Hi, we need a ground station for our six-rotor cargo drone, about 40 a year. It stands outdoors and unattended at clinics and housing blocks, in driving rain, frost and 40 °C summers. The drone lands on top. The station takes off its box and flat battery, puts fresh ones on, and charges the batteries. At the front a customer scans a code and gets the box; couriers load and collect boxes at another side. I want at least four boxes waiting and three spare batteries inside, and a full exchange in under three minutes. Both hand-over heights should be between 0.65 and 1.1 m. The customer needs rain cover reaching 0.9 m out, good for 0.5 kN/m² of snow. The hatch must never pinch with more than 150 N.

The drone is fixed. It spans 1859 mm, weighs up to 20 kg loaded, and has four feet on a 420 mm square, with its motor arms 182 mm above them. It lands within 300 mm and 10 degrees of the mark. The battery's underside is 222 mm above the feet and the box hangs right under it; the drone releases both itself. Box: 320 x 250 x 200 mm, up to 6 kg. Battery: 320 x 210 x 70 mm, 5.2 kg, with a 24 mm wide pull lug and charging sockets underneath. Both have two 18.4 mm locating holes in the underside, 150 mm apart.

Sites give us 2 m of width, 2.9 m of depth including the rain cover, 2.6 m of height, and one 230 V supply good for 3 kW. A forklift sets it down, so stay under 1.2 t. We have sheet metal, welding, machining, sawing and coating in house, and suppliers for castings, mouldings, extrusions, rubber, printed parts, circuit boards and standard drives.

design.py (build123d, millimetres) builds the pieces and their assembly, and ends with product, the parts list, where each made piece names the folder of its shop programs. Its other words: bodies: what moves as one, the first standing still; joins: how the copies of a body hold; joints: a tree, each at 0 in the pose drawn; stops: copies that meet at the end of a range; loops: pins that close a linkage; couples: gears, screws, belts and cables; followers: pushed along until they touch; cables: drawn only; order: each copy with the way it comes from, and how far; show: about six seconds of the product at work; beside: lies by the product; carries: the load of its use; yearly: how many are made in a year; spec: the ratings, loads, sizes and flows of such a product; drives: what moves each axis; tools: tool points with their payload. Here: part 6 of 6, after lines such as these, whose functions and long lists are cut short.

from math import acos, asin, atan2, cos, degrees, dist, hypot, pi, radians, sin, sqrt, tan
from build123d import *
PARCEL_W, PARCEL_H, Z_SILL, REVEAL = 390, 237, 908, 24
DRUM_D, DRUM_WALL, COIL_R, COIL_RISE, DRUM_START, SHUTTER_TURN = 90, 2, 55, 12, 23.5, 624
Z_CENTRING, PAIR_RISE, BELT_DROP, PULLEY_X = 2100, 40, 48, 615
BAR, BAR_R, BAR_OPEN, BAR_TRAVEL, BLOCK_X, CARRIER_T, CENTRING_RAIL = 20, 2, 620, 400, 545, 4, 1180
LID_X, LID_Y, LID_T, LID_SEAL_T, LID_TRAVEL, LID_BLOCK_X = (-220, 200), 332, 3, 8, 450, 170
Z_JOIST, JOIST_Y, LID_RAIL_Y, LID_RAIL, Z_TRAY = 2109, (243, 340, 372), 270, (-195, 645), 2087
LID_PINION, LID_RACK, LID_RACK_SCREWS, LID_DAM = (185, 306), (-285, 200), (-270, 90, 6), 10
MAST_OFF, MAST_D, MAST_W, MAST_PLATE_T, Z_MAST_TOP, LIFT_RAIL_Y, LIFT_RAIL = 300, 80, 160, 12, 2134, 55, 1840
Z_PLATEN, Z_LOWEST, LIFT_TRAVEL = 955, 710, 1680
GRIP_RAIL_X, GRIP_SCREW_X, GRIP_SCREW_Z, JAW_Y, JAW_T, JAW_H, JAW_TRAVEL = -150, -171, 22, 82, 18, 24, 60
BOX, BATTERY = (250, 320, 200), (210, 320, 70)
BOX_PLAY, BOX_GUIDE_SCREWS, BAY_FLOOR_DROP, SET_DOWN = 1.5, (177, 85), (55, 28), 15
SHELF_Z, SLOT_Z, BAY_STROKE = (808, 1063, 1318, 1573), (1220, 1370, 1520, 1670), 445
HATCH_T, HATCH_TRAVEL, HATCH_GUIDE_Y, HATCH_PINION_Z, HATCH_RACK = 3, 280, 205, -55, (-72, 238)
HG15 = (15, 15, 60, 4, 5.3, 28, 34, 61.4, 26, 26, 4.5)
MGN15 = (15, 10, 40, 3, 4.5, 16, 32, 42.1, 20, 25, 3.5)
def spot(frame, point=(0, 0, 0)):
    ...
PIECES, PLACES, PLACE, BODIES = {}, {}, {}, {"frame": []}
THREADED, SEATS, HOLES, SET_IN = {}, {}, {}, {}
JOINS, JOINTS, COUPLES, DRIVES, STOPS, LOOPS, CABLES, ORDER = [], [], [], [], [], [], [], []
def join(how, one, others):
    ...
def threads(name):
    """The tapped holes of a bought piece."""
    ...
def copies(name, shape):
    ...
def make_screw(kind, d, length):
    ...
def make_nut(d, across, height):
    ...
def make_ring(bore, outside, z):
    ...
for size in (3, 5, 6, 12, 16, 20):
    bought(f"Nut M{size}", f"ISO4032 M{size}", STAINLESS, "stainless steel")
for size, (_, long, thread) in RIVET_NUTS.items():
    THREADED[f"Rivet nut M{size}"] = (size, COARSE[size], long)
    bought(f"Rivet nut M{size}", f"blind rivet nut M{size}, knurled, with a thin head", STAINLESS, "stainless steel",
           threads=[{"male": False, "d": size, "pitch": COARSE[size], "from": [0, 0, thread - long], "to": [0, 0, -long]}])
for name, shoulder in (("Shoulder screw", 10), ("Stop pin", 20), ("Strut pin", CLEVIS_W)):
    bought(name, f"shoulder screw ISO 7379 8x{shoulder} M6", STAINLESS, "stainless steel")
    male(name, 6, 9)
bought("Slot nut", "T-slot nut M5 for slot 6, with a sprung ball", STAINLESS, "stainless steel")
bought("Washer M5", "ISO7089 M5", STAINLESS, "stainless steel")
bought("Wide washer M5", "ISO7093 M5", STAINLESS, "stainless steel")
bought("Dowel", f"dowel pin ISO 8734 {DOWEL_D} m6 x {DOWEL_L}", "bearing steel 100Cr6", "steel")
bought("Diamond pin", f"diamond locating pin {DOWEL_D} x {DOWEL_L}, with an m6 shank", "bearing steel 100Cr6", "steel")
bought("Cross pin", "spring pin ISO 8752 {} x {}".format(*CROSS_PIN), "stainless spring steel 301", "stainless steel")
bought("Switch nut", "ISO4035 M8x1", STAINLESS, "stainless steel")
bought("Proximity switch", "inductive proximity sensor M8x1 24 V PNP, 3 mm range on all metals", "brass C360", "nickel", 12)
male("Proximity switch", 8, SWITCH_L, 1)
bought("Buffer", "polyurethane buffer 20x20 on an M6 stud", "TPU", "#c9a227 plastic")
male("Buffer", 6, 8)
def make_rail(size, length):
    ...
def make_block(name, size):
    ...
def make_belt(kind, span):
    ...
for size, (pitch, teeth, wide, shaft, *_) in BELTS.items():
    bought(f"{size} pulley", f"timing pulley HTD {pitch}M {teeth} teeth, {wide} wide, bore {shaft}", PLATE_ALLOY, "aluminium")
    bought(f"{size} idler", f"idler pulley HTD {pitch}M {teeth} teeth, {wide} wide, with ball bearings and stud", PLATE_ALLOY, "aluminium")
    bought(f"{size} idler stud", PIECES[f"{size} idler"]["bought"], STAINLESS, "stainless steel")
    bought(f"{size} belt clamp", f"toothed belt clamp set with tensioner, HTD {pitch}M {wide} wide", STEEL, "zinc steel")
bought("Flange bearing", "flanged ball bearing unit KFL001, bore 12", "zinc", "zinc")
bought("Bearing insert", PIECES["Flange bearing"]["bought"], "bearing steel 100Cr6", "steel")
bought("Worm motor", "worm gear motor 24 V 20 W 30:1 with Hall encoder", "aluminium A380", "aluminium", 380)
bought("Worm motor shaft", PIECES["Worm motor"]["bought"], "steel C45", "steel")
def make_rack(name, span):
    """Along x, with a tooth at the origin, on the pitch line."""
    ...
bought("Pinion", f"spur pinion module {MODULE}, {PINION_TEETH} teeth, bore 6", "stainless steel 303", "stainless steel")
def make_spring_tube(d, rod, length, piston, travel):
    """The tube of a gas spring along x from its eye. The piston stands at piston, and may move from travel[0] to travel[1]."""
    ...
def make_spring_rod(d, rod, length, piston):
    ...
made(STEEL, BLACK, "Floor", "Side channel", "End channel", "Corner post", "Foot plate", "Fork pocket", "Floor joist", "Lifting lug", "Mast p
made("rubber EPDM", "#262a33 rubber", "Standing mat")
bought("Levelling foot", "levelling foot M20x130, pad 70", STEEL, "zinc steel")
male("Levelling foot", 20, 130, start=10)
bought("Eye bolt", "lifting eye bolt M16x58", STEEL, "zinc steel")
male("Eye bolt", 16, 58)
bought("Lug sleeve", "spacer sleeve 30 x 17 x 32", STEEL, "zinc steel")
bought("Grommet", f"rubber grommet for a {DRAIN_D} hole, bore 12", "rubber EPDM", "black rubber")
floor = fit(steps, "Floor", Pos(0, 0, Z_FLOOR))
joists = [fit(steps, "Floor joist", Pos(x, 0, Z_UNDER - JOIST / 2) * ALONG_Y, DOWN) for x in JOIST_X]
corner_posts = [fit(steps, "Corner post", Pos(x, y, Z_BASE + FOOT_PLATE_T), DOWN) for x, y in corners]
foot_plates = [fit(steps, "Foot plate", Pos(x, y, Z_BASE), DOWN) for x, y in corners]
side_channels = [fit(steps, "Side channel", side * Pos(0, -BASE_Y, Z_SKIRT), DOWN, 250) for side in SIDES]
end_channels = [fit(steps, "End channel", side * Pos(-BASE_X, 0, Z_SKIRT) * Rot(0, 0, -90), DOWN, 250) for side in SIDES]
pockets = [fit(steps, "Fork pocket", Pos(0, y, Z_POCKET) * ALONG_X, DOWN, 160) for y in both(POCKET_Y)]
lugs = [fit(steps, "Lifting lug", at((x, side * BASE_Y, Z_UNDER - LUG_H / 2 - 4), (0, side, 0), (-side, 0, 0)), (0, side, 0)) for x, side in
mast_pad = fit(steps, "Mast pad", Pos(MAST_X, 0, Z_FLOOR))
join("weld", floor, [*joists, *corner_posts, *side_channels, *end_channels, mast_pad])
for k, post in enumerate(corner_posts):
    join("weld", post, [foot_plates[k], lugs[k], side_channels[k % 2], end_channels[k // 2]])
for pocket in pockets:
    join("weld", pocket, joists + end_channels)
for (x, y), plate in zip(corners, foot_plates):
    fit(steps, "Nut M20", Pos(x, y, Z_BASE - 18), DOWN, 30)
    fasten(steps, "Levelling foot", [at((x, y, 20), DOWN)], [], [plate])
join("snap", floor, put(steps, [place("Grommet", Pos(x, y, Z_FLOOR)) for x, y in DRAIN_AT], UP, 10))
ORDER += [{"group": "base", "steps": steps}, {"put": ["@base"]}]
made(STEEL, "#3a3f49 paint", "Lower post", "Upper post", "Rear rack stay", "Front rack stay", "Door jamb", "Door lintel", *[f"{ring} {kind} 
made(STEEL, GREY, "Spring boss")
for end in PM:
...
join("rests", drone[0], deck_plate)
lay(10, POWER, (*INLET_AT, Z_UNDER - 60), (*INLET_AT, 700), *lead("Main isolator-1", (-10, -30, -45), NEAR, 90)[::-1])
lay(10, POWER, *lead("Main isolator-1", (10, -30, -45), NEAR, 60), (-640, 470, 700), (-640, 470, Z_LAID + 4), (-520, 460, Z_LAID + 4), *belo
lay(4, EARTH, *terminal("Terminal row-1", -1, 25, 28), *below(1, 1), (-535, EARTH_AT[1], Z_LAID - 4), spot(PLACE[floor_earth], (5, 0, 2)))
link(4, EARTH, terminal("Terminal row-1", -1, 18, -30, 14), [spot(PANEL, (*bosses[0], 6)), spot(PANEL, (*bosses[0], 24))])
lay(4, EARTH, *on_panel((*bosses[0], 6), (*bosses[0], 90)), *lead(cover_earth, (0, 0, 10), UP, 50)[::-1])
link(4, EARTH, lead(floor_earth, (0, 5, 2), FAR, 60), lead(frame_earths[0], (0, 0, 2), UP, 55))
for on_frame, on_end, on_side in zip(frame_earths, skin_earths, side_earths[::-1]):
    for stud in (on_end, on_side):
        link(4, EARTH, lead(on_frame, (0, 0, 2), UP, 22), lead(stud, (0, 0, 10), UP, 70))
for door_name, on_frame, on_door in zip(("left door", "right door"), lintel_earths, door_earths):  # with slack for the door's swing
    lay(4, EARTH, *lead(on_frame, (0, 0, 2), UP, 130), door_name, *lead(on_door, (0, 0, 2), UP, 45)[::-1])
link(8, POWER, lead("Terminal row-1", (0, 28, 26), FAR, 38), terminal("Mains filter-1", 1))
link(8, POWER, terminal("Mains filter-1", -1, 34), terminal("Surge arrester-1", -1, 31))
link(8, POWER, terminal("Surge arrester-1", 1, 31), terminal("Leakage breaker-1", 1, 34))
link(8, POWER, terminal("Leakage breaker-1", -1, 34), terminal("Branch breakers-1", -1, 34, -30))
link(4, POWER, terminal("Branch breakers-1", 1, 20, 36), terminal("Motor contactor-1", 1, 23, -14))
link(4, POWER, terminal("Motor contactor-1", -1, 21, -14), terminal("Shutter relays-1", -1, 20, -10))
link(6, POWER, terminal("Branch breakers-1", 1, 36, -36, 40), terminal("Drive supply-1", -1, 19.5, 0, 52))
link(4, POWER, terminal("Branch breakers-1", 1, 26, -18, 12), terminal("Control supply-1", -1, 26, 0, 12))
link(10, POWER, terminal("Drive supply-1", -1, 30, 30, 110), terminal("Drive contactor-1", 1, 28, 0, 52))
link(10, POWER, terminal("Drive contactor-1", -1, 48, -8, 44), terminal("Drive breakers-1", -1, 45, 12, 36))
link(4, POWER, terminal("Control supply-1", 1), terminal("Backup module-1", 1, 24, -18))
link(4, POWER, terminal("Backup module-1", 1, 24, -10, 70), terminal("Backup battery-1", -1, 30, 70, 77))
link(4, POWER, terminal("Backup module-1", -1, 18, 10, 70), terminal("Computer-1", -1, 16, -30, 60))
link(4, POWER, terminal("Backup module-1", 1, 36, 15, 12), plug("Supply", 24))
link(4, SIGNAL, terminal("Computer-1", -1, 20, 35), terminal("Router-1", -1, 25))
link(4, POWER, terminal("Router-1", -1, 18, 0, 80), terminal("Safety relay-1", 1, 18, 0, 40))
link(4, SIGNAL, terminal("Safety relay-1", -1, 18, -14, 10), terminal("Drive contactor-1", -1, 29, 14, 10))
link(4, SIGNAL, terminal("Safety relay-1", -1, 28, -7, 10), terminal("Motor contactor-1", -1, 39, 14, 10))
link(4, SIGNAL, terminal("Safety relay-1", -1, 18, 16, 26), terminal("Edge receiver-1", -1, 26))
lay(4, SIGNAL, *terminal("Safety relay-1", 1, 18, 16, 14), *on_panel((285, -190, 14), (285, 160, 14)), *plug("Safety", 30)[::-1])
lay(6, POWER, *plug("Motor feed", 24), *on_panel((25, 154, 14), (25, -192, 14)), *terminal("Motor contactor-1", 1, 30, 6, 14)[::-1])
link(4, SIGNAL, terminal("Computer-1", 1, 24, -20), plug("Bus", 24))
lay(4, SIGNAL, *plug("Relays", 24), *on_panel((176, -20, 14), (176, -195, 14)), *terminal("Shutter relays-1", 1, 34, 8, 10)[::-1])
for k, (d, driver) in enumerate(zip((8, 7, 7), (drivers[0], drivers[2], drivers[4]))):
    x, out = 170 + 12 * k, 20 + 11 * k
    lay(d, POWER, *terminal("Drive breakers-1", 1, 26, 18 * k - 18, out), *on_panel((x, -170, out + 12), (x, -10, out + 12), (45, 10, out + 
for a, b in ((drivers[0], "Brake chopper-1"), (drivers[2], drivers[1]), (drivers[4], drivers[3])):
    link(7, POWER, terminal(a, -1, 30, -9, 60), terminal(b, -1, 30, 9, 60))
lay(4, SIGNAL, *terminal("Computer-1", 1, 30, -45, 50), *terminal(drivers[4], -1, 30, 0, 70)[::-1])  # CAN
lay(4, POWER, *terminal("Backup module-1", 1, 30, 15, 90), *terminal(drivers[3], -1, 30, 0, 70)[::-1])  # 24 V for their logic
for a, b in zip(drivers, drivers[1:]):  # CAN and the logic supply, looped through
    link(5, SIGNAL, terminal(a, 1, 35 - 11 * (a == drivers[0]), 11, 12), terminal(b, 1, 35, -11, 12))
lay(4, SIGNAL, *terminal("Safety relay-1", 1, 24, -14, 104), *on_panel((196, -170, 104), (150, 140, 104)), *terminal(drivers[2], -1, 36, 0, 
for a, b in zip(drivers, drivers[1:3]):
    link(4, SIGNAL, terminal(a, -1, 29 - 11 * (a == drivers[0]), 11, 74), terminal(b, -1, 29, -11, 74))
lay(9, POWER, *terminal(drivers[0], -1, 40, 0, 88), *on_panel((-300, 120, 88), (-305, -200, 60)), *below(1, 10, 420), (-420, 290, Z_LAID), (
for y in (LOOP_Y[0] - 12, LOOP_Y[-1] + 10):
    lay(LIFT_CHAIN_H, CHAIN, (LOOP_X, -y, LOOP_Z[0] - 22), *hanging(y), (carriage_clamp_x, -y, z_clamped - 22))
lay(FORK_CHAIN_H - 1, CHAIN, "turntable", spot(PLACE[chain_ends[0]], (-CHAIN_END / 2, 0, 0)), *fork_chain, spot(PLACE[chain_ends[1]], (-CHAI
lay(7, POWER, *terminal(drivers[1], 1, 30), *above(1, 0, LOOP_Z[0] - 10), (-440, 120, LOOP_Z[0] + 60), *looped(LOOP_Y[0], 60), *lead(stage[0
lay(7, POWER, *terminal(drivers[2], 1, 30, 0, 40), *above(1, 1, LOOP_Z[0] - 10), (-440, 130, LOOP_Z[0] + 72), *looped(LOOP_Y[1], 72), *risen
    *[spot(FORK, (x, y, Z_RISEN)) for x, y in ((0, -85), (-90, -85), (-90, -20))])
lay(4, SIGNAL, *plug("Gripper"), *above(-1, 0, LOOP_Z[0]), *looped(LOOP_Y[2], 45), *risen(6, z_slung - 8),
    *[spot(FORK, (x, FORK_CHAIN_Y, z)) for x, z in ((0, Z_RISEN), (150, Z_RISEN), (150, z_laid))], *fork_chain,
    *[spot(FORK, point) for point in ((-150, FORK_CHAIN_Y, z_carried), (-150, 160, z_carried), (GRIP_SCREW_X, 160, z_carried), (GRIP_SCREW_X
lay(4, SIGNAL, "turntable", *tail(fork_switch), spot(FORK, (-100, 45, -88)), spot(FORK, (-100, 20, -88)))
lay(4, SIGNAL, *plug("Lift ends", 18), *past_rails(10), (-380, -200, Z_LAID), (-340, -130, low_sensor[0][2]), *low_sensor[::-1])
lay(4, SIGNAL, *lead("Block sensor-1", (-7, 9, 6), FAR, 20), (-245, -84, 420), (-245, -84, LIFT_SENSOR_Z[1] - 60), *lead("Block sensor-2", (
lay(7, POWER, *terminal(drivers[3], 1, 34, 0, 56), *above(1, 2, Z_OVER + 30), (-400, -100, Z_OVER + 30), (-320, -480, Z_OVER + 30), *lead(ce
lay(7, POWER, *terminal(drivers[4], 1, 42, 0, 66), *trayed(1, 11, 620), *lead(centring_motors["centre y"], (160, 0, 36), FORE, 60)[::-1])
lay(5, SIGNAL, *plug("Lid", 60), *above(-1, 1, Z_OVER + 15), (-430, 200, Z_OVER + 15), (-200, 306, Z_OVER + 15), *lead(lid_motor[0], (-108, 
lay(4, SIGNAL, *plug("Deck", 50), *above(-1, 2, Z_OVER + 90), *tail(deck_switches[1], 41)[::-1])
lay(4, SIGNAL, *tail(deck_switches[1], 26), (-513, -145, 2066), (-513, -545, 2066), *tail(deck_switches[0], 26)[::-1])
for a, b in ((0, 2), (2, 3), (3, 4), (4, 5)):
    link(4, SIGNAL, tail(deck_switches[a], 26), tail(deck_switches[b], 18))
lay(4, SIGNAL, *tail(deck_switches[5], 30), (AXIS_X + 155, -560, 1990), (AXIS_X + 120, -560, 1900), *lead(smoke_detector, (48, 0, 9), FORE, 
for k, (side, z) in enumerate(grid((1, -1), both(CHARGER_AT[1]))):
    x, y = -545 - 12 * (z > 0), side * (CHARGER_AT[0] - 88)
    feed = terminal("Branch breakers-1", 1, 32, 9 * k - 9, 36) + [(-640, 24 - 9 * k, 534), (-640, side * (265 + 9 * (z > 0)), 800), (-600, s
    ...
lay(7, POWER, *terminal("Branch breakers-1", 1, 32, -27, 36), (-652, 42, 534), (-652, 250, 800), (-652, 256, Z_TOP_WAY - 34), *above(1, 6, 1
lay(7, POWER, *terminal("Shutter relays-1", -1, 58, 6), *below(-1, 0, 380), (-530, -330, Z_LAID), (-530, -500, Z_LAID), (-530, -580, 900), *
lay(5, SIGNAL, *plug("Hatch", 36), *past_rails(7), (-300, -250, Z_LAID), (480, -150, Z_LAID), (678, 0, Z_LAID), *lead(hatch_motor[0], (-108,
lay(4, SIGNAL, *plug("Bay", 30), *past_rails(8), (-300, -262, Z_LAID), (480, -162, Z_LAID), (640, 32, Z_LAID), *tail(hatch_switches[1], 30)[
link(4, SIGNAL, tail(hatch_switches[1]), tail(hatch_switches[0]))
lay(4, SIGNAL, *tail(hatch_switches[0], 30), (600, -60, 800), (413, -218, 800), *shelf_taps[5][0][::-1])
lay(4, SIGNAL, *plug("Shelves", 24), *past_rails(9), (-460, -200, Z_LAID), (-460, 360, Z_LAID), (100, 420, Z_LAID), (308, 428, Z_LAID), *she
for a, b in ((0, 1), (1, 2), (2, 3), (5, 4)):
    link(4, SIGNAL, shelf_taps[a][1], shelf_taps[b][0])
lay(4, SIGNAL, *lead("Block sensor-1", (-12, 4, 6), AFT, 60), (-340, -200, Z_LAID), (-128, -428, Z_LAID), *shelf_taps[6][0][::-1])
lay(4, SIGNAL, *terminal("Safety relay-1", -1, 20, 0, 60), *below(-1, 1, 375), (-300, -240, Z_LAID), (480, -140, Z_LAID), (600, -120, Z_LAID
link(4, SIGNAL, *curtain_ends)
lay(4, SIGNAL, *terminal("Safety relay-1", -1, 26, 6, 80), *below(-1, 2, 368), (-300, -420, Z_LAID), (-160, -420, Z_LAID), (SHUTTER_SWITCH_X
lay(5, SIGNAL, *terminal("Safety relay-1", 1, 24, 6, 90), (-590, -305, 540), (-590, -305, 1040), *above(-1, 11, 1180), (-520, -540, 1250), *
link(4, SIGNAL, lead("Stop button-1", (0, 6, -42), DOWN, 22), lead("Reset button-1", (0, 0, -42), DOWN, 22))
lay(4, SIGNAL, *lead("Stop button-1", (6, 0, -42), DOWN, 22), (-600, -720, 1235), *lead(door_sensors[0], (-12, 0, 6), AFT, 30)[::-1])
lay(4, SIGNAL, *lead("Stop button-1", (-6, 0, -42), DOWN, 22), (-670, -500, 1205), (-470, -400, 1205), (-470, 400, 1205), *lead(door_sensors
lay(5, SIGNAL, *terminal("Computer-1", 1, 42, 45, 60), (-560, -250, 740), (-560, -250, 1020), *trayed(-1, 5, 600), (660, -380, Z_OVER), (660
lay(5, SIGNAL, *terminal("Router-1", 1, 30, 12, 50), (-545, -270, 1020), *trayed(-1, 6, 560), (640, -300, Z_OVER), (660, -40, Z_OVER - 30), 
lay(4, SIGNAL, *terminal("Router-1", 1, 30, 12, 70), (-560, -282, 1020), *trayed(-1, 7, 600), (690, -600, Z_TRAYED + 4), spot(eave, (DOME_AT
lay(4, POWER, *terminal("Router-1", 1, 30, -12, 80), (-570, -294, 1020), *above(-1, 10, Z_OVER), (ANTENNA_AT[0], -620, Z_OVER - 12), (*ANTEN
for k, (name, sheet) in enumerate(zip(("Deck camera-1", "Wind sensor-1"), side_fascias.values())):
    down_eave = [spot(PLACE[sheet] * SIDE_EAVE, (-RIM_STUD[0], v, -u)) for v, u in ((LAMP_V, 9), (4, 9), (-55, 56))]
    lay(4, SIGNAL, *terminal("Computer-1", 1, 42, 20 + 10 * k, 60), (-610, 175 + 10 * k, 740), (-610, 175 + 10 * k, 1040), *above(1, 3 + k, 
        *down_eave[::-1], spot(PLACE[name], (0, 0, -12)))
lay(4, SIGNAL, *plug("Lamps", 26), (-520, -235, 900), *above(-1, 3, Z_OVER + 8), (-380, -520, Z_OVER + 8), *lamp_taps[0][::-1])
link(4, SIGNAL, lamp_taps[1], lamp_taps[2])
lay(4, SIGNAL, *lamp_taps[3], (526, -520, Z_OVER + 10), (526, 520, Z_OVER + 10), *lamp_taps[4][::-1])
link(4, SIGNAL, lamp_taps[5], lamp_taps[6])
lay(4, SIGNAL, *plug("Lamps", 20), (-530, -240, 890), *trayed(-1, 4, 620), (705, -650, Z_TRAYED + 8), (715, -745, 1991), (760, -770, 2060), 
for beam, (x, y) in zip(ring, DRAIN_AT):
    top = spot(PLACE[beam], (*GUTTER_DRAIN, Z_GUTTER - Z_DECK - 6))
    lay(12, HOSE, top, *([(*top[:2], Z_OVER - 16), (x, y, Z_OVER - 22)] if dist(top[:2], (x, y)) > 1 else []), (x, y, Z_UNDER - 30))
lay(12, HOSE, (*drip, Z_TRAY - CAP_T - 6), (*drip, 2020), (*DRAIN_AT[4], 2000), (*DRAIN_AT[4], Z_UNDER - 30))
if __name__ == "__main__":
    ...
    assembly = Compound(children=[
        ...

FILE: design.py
        *copies("Hatch guide", make_hatch_guide()),  # Hatch guide
        *copies("Hatch panel", make_hatch_panel()),  # Hatch panel
        *copies("Hatch seal", make_hatch_seal()),  # Hatch seal
        *copies("Hatch rack", make_rack("Hatch rack", [z - HATCH_PINION_Z for z in HATCH_RACK])),  # Hatch rack
        *copies("Slat", make_slat()),  # Slat
        *copies("Bottom rail", make_bottom_rail()),  # Bottom rail
        *copies("Drum", make_drum()),  # Drum
        *copies("Shutter guide", make_shutter_guide()),  # Shutter guide
        *copies("Motor end plate", make_motor_end_plate()),  # Motor end plate
        *copies("Bearing end plate", make_bearing_end_plate()),  # Bearing end plate
        *copies("Left end lock", make_end_lock(-1)),  # Left end lock
        *copies("Right end lock", make_end_lock(1)),  # Right end lock
        *copies("Rail seal", make_rail_seal()),  # Rail seal
        *copies("Shutter switch", make_block_sensor("Shutter switch")),  # Shutter switch
        *copies("Shutter magnet", make_shutter_magnet()),  # Shutter magnet
        *copies("Drum cap", make_drum_cap()),  # Drum cap
        *copies("Tubular motor", make_tubular_motor()),  # Tubular motor
        *copies("Motor driver", make_motor_driver()),  # Motor driver
        *copies("Cabinet body", make_cabinet_body()),  # Cabinet body
        *copies("Cabinet end", make_cabinet_end()),  # Cabinet end
        *copies("Cabinet cover", make_cabinet_cover()),  # Cabinet cover
        *copies("Panel boss", make_panel_boss()),  # Panel boss
        *copies("Mounting plate", make_mounting_plate()),  # Mounting plate
        *copies("Service panel", make_service_panel()),  # Service panel
        *copies("Cable duct", make_cable_duct()),  # Cable duct
        *copies("Cabinet seal", make_cabinet_seal()),  # Cabinet seal
        *copies("Cooler seal", make_cooler_seal()),  # Cooler seal
        *copies("IO board", make_io_board()),  # IO board
        *copies("Cable entry", make_cable_entry()),  # Cable entry
        *copies("Breather", make_breather()),  # Breather
        *copies("DIN rail", make_din_rail()),  # DIN rail
        *copies("Standoff", make_standoff()),  # Standoff
        *copies("Mains gland", make_mains_gland()),  # Mains gland
        *copies("Cooler", make_cooler()),  # Cooler
        *copies("Terminal row", make_din_gear("Terminal row")),  # Terminal row
        *copies("Mains filter", make_din_gear("Mains filter")),  # Mains filter
        *copies("Surge arrester", make_din_gear("Surge arrester")),  # Surge arrester
        *copies("Leakage breaker", make_din_gear("Leakage breaker")),  # Leakage breaker
        *copies("Branch breakers", make_din_gear("Branch breakers")),  # Branch breakers
        *copies("Shutter relays", make_din_gear("Shutter relays")),  # Shutter relays
        *copies("Drive contactor", make_din_gear("Drive contactor")),  # Drive contactor
        *copies("Motor contactor", make_din_gear("Motor contactor")),  # Motor contactor
        *copies("Drive breakers", make_din_gear("Drive breakers")),  # Drive breakers
        *copies("Edge receiver", make_din_gear("Edge receiver")),  # Edge receiver
        *copies("Safety relay", make_din_gear("Safety relay")),  # Safety relay
        *copies("Drive supply", make_din_gear("Drive supply")),  # Drive supply
        *copies("Control supply", make_din_gear("Control supply")),  # Control supply
        *copies("Backup module", make_din_gear("Backup module")),  # Backup module
        *copies("Computer", make_din_gear("Computer")),  # Computer
        *copies("Router", make_din_gear("Router")),  # Router
        *copies("Lift driver", make_footed_gear("Lift driver")),  # Lift driver
        *copies("Servo driver", make_footed_gear("Servo driver")),  # Servo driver
        *copies("Stepper driver", make_footed_gear("Stepper driver")),  # Stepper driver
        *copies("Brake chopper", make_footed_gear("Brake chopper")),  # Brake chopper
        *copies("Backup battery", make_footed_gear("Backup battery")),  # Backup battery
        *copies("Charger", make_footed_gear("Charger")),  # Charger
        *copies("Cable tray", make_cable_tray()),  # Cable tray
        *copies("Smoke detector", make_smoke_detector()),  # Smoke detector
        *copies("Front fascia", make_front_fascia()),  # Front fascia
        *copies("Rear fascia", make_rear_fascia()),  # Rear fascia
        *copies("Side fascia", make_side_fascia()),  # Side fascia
        *copies("Crown rib", make_crown_rib()),  # Crown rib
        *copies("Eave rib", make_eave_rib()),  # Eave rib
        *copies("Rear left cheek", make_rear_left_cheek()),  # Rear left cheek
        *copies("Rear left corner", make_rear_left_corner()),  # Rear left corner
        *copies("Rear right cheek", make_rear_right_cheek()),  # Rear right cheek
        *copies("Rear right corner", make_rear_right_corner()),  # Rear right corner
        *copies("Front left cheek", make_front_left_cheek()),  # Front left cheek
        *copies("Front left corner", make_front_left_corner()),  # Front left corner
        *copies("Front right cheek", make_front_right_cheek()),  # Front right cheek
        *copies("Front right corner", make_front_right_corner()),  # Front right corner
        *copies("Vent screen", make_vent_screen()),  # Vent screen
        *copies("Downlight", make_downlight()),  # Downlight
        *copies("Dome housing", make_dome_housing()),  # Dome housing
        *copies("Dome glass", make_dome(33, 1)),  # Dome glass
        *copies("Beacon base", make_beacon_base()),  # Beacon base
        *copies("Beacon lens", make_dome(38, 32)),  # Beacon lens
        *copies("Antenna", make_antenna()),  # Antenna
        *copies("Deck camera", make_deck_camera()),  # Deck camera
        *copies("Wind sensor", make_wind_sensor()),  # Wind sensor
        *copies("Awning side tube", make_awning_side_tube()),  # Awning side tube
        *copies("Awning corner tube", make_awning_corner_tube()),  # Awning corner tube
        *copies("Awning front tube", make_awning_front_tube()),  # Awning front tube
        *copies("Awning root tube", make_awning_root_tube()),  # Awning root tube
        *copies("Awning rib", make_awning_rib()),  # Awning rib
        *copies("Awning soffit", make_awning_soffit()),  # Awning soffit
        *copies("Awning top", make_awning_top()),  # Awning top

        *copies("Strut bracket", make_strut_bracket()),  # Strut bracket
        *copies("Awning hinge", make_awning_hinge()),  # Awning hinge
        *copies("Awning hinge leaf", make_awning_hinge_leaf()),  # Awning hinge leaf
        *copies("Strut tube", make_spring_tube(20, 11, 440, 400, (-STRUT_STROKE, 0))),  # Strut tube
        *copies("Strut rod", make_spring_rod(20, 11, STRUT_L, 400)),  # Strut rod
        *copies("Right beam", make_right_beam()),  # Right beam
        *copies("Rear beam", make_rear_beam()),  # Rear beam
        *copies("Left beam", make_left_beam()),  # Left beam
        *copies("Front beam", make_front_beam()),  # Front beam
        *copies("Deck corner", make_deck_corner()),  # Deck corner
        *copies("Gutter corner", make_gutter_corner()),  # Gutter corner
        *copies("Deck leg", make_deck_leg()),  # Deck leg
        *copies("Left joist", make_left_joist()),  # Left joist
        *copies("Right joist", make_right_joist()),  # Right joist
        *copies("Drip tray", make_drip_tray()),  # Drip tray
        *copies("Drain boss", make_drain_boss()),  # Drain boss
        *copies("Curb", make_curb()),  # Curb
        *copies("Mast cap", make_mast_cap()),  # Mast cap
        *copies("Mast spacer", make_ring(6.6, 20, (0, Z_MAST_TOP - Z_JOIST))),  # Mast spacer
        *copies("Deck plate", make_deck_plate()),  # Deck plate
        *copies("Lid", make_lid()),  # Lid
        *copies("Lid plug", make_lid_plug()),  # Lid plug
        *copies("Plug rib", make_plug_rib()),  # Plug rib
        *copies("Lid cam", make_lid_cam()),  # Lid cam
        *copies("Plug stop", make_plug_stop()),  # Plug stop
        *copies("Lid seal", make_lid_seal()),  # Lid seal
        *copies("Lid dam", make_lid_dam(LID_X[1] - LID_X[0])),  # Lid dam
        *copies("Rear lid dam", make_lid_dam(2 * JOIST_Y[0])),  # Rear lid dam
        *copies("Apron seal", make_apron_seal()),  # Apron seal
        *copies("Apron", make_apron()),  # Apron
        *copies("Drain fitting", make_drain_fitting()),  # Drain fitting
        *copies("Lid rail", make_rail(MGN15, LID_RAIL[1] - LID_RAIL[0])),  # Lid rail
        *copies("Lid block", make_block("Lid block", MGN15)),  # Lid block
        *copies("Lid rack", make_rack("Lid rack", [x - LID_PINION[0] for x in LID_RACK])),  # Lid rack
        *copies("Right carrier", make_right_carrier()),  # Right carrier
        *copies("Left carrier", make_left_carrier()),  # Left carrier
        *copies("Cross shaft", make_cross_shaft()),  # Cross shaft
        *copies("Centring bar", make_centring_bar()),  # Centring bar
        *copies("Centring rail", make_rail(HG15, CENTRING_RAIL)),  # Centring rail
        *copies("Centring block", make_block("Centring block", HG15)),  # Centring block
        *copies("Centring motor", make_centring_motor()),  # Centring motor
        *copies("Hollow output", make_hollow_output()),  # Hollow output
        *copies("Centring belt", make_belt("Medium", 2 * PULLEY_X)),  # Centring belt
        *copies("Drone body", make_drone_body()),  # Drone body
        *copies("Drone arm", make_drone_arm()),  # Drone arm
        *copies("Shutter side skin", make_shutter_side_skin()),  # Shutter side skin
        *copies("Plain side skin", make_plain_side_skin()),  # Plain side skin
        *copies("Shutter sill", make_shutter_sill()),  # Shutter sill
        *copies("Shutter jamb", make_shutter_jamb()),  # Shutter jamb
        *copies("Shutter lintel", make_shutter_lintel()),  # Shutter lintel
        *copies("Door", make_door()),  # Door
        *copies("Door rail", make_door_rail()),  # Door rail
        *copies("Door stile", make_door_stile()),  # Door stile
        *copies("Hinge pad", make_hinge_pad()),  # Hinge pad
        *copies("Lock cam", make_lock_cam()),  # Lock cam
        *copies("Door knob", make_door_knob()),  # Door knob
        *copies("Door seal", make_door_seal()),  # Door seal
        *copies("Door hinge", make_door_hinge()),  # Door hinge
        *copies("Door hinge arm", make_door_hinge_arm()),  # Door hinge arm
        *copies("Lock housing", make_lock_housing()),  # Lock housing
        *copies("Lock spindle", make_lock_spindle()),  # Lock spindle
        *copies("Lock nut", make_nut(22, 27, 5)),  # Lock nut
        *copies("Door spring tube", make_spring_tube(18, 8, 270, 60, (0, SPRING_STROKE))),  # Door spring tube
        *copies("Door spring rod", make_spring_rod(18, 8, SPRING_L, 60)),  # Door spring rod
        *copies("Front skin", make_front_skin()),  # Front skin
        *copies("Rear skin", make_rear_skin()),  # Rear skin
        *copies("Access cover", make_access_cover()),  # Access cover
        *copies("Louvre cover", make_louvre_cover()),  # Louvre cover
        *copies("Access seal", make_access_seal()),  # Access seal
        *copies("Louvre seal", make_louvre_seal()),  # Louvre seal
        *copies("Earth stud", make_earth_stud()),  # Earth stud
        *copies("Parcel reveal", make_parcel_reveal()),  # Parcel reveal
        *copies("Scanner hood", make_scanner_hood()),  # Scanner hood
        *copies("Instruction plate", make_instruction_plate()),  # Instruction plate
        *copies("Scanner", make_scanner()),  # Scanner
        *copies("Scanner window", make_scanner_window()),  # Scanner window
        *copies("Camera", make_camera()),  # Camera
        *copies("Eave hinge", make_eave_hinge()),  # Eave hinge
        *copies("Stop button", make_stop_button()),  # Stop button
        *copies("Reset button", make_reset_button()),  # Reset button
        *copies("Main isolator", make_main_isolator()),  # Main isolator
        *copies("Isolator handle", make_isolator_handle()),  # Isolator handle
        *copies("Button screw M3x6", make_screw("Button", 3, 6)),  # Button screw M3x6
        *copies("Button screw M3x8", make_screw("Button", 3, 8)),  # Button screw M3x8
        *copies("Button screw M4x8", make_screw("Button", 4, 8)),  # Button screw M4x8
        *copies("Button screw M4x10", make_screw("Button", 4, 10)),  # Button screw M4x10
        *copies("Button screw M4x12", make_screw("Button", 4, 12)),  # Button screw M4x12
        *copies("Button screw M4x16", make_screw("Button", 4, 16)),  # Button screw M4x16
        *copies("Button screw M4x20", make_screw("Button", 4, 20)),  # Button screw M4x20
        *copies("Button screw M4x25", make_screw("Button", 4, 25)),  # Button screw M4x25
        *copies("Button screw M5x8", make_screw("Button", 5, 8)),  # Button screw M5x8
        *copies("Button screw M5x10", make_screw("Button", 5, 10)),  # Button screw M5x10
        *copies("Button screw M5x12", make_screw("Button", 5, 12)),  # Button screw M5x12
        *copies("Button screw M5x16", make_screw("Button", 5, 16)),  # Button screw M5x16
        *copies("Button screw M6x10", make_screw("Button", 6, 10)),  # Button screw M6x10
        *copies("Button screw M6x12", make_screw("Button", 6, 12)),  # Button screw M6x12
        *copies("Button screw M6x16", make_screw("Button", 6, 16)),  # Button screw M6x16
        *copies("Cap screw M3x8", make_screw("Cap", 3, 8)),  # Cap screw M3x8
        *copies("Cap screw M3x10", make_screw("Cap", 3, 10)),  # Cap screw M3x10
        *copies("Cap screw M3x12", make_screw("Cap", 3, 12)),  # Cap screw M3x12
        *copies("Cap screw M3x16", make_screw("Cap", 3, 16)),  # Cap screw M3x16
        *copies("Cap screw M3x18", make_screw("Cap", 3, 18)),  # Cap screw M3x18
        *copies("Cap screw M3x20", make_screw("Cap", 3, 20)),  # Cap screw M3x20
        *copies("Cap screw M3x22", make_screw("Cap", 3, 22)),  # Cap screw M3x22
        *copies("Cap screw M3x30", make_screw("Cap", 3, 30)),  # Cap screw M3x30
        *copies("Cap screw M3x40", make_screw("Cap", 3, 40)),  # Cap screw M3x40
        *copies("Cap screw M3x45", make_screw("Cap", 3, 45)),  # Cap screw M3x45
        *copies("Cap screw M4x10", make_screw("Cap", 4, 10)),  # Cap screw M4x10
        *copies("Cap screw M4x14", make_screw("Cap", 4, 14)),  # Cap screw M4x14
        *copies("Cap screw M4x16", make_screw("Cap", 4, 16)),  # Cap screw M4x16
        *copies("Cap screw M5x14", make_screw("Cap", 5, 14)),  # Cap screw M5x14
        *copies("Cap screw M5x16", make_screw("Cap", 5, 16)),  # Cap screw M5x16
        *copies("Cap screw M5x18", make_screw("Cap", 5, 18)),  # Cap screw M5x18
        *copies("Cap screw M5x25", make_screw("Cap", 5, 25)),  # Cap screw M5x25
        *copies("Cap screw M5x60", make_screw("Cap", 5, 60)),  # Cap screw M5x60
        *copies("Cap screw M6x10", make_screw("Cap", 6, 10)),  # Cap screw M6x10
        *copies("Cap screw M6x20", make_screw("Cap", 6, 20)),  # Cap screw M6x20
        *copies("Cap screw M6x25", make_screw("Cap", 6, 25)),  # Cap screw M6x25
        *copies("Cap screw M6x45", make_screw("Cap", 6, 45)),  # Cap screw M6x45
        *copies("Cap screw M8x12", make_screw("Cap", 8, 12)),  # Cap screw M8x12
        *copies("Cap screw M8x22", make_screw("Cap", 8, 22)),  # Cap screw M8x22
        *copies("Cap screw M8x25", make_screw("Cap", 8, 25)),  # Cap screw M8x25
        *copies("Cap screw M12x25", make_screw("Cap", 12, 25)),  # Cap screw M12x25
        *copies("Set screw M3x3", make_screw("Set", 3, 3)),  # Set screw M3x3
        *copies("Set screw M3x5", make_screw("Set", 3, 5)),  # Set screw M3x5
        *copies("Set screw M6x10", make_screw("Set", 6, 10)),  # Set screw M6x10
        *copies("Sunk screw M3x8", make_screw("Sunk", 3, 8)),  # Sunk screw M3x8
        *copies("Sunk screw M3x10", make_screw("Sunk", 3, 10)),  # Sunk screw M3x10
        *copies("Sunk screw M3x12", make_screw("Sunk", 3, 12)),  # Sunk screw M3x12
        *copies("Sunk screw M3x16", make_screw("Sunk", 3, 16)),  # Sunk screw M3x16
        *copies("Sunk screw M4x10", make_screw("Sunk", 4, 10)),  # Sunk screw M4x10
        *copies("Sunk screw M4x16", make_screw("Sunk", 4, 16)),  # Sunk screw M4x16
        *copies("Sunk screw M4x20", make_screw("Sunk", 4, 20)),  # Sunk screw M4x20
        *copies("Sunk screw M5x25", make_screw("Sunk", 5, 25)),  # Sunk screw M5x25
        *copies("Sunk screw M8x20", make_screw("Sunk", 8, 20)),  # Sunk screw M8x20
        *copies("Sunk screw M8x30", make_screw("Sunk", 8, 30)),  # Sunk screw M8x30
    ])
    for nut, wall in SET_IN.items():
        join("crimp", wall, nut)

    for name, piece in PIECES.items():
        if "bought" in piece and threads(name):
            piece["threads"] = piece.get("threads", []) + threads(name)

RISE = Z_LOWEST + LIFT_TRAVEL - BOX[2] - Z_PLATEN  # to the box, which hangs under the drone's battery
SHOW = [
    {"move": {"centre x": BAR_TRAVEL, "centre y": BAR_TRAVEL}, "seconds": 0.8},
    {"move": {"lid": LID_TRAVEL}, "seconds": 0.6},
    {"move": {"lift": RISE}, "seconds": 0.9},
    {"move": {"gripper": JAW_TRAVEL - 3}, "seconds": 0.3},
    {"move": {"lift": Z_SILL + SET_DOWN - Z_PLATEN, "gripper": 0}, "seconds": 0.9},
    {"move": {"turntable": -90, "lid": 0}, "seconds": 0.6},
    {"move": {"fork": BAY_STROKE / 2, "centre x": 0, "centre y": 0}, "seconds": 0.5},
    {"move": {"hatch": HATCH_TRAVEL}, "seconds": 0.5},
    *[{"move": shutter_pose(turn), "seconds": 0.03, "steady": True} for turn in range(12, SHUTTER_TURN + 1, 12)]]

product = {
    "name": "Drone delivery hub",
    "yearly": 40,
    "pieces": PIECES,
    "bodies": BODIES,
    "joins": JOINS,
    "joints": JOINTS,
    "couples": COUPLES,
    "followers": [{"joint": "lid plug", "between": [plug_ribs[0], plug_stop], "toward": 1}],
    "loops": LOOPS,
    "stops": STOPS,
    "drives": DRIVES,
    "tools": [{"on": platen, "at": spot(FORK), "payload_kg": 6}],
    "cables": CABLES,
    "order": ORDER,
    "show": SHOW,
    "beside": [mat],
    "carries": [{"on": [deck_plate], "newtons": 200}, {"on": [lid_plug], "newtons": 100}, {"on": [platen], "newtons": 60}],
    "spec": {"grams": 950000, "volts": 230, "watts": 3000},
}
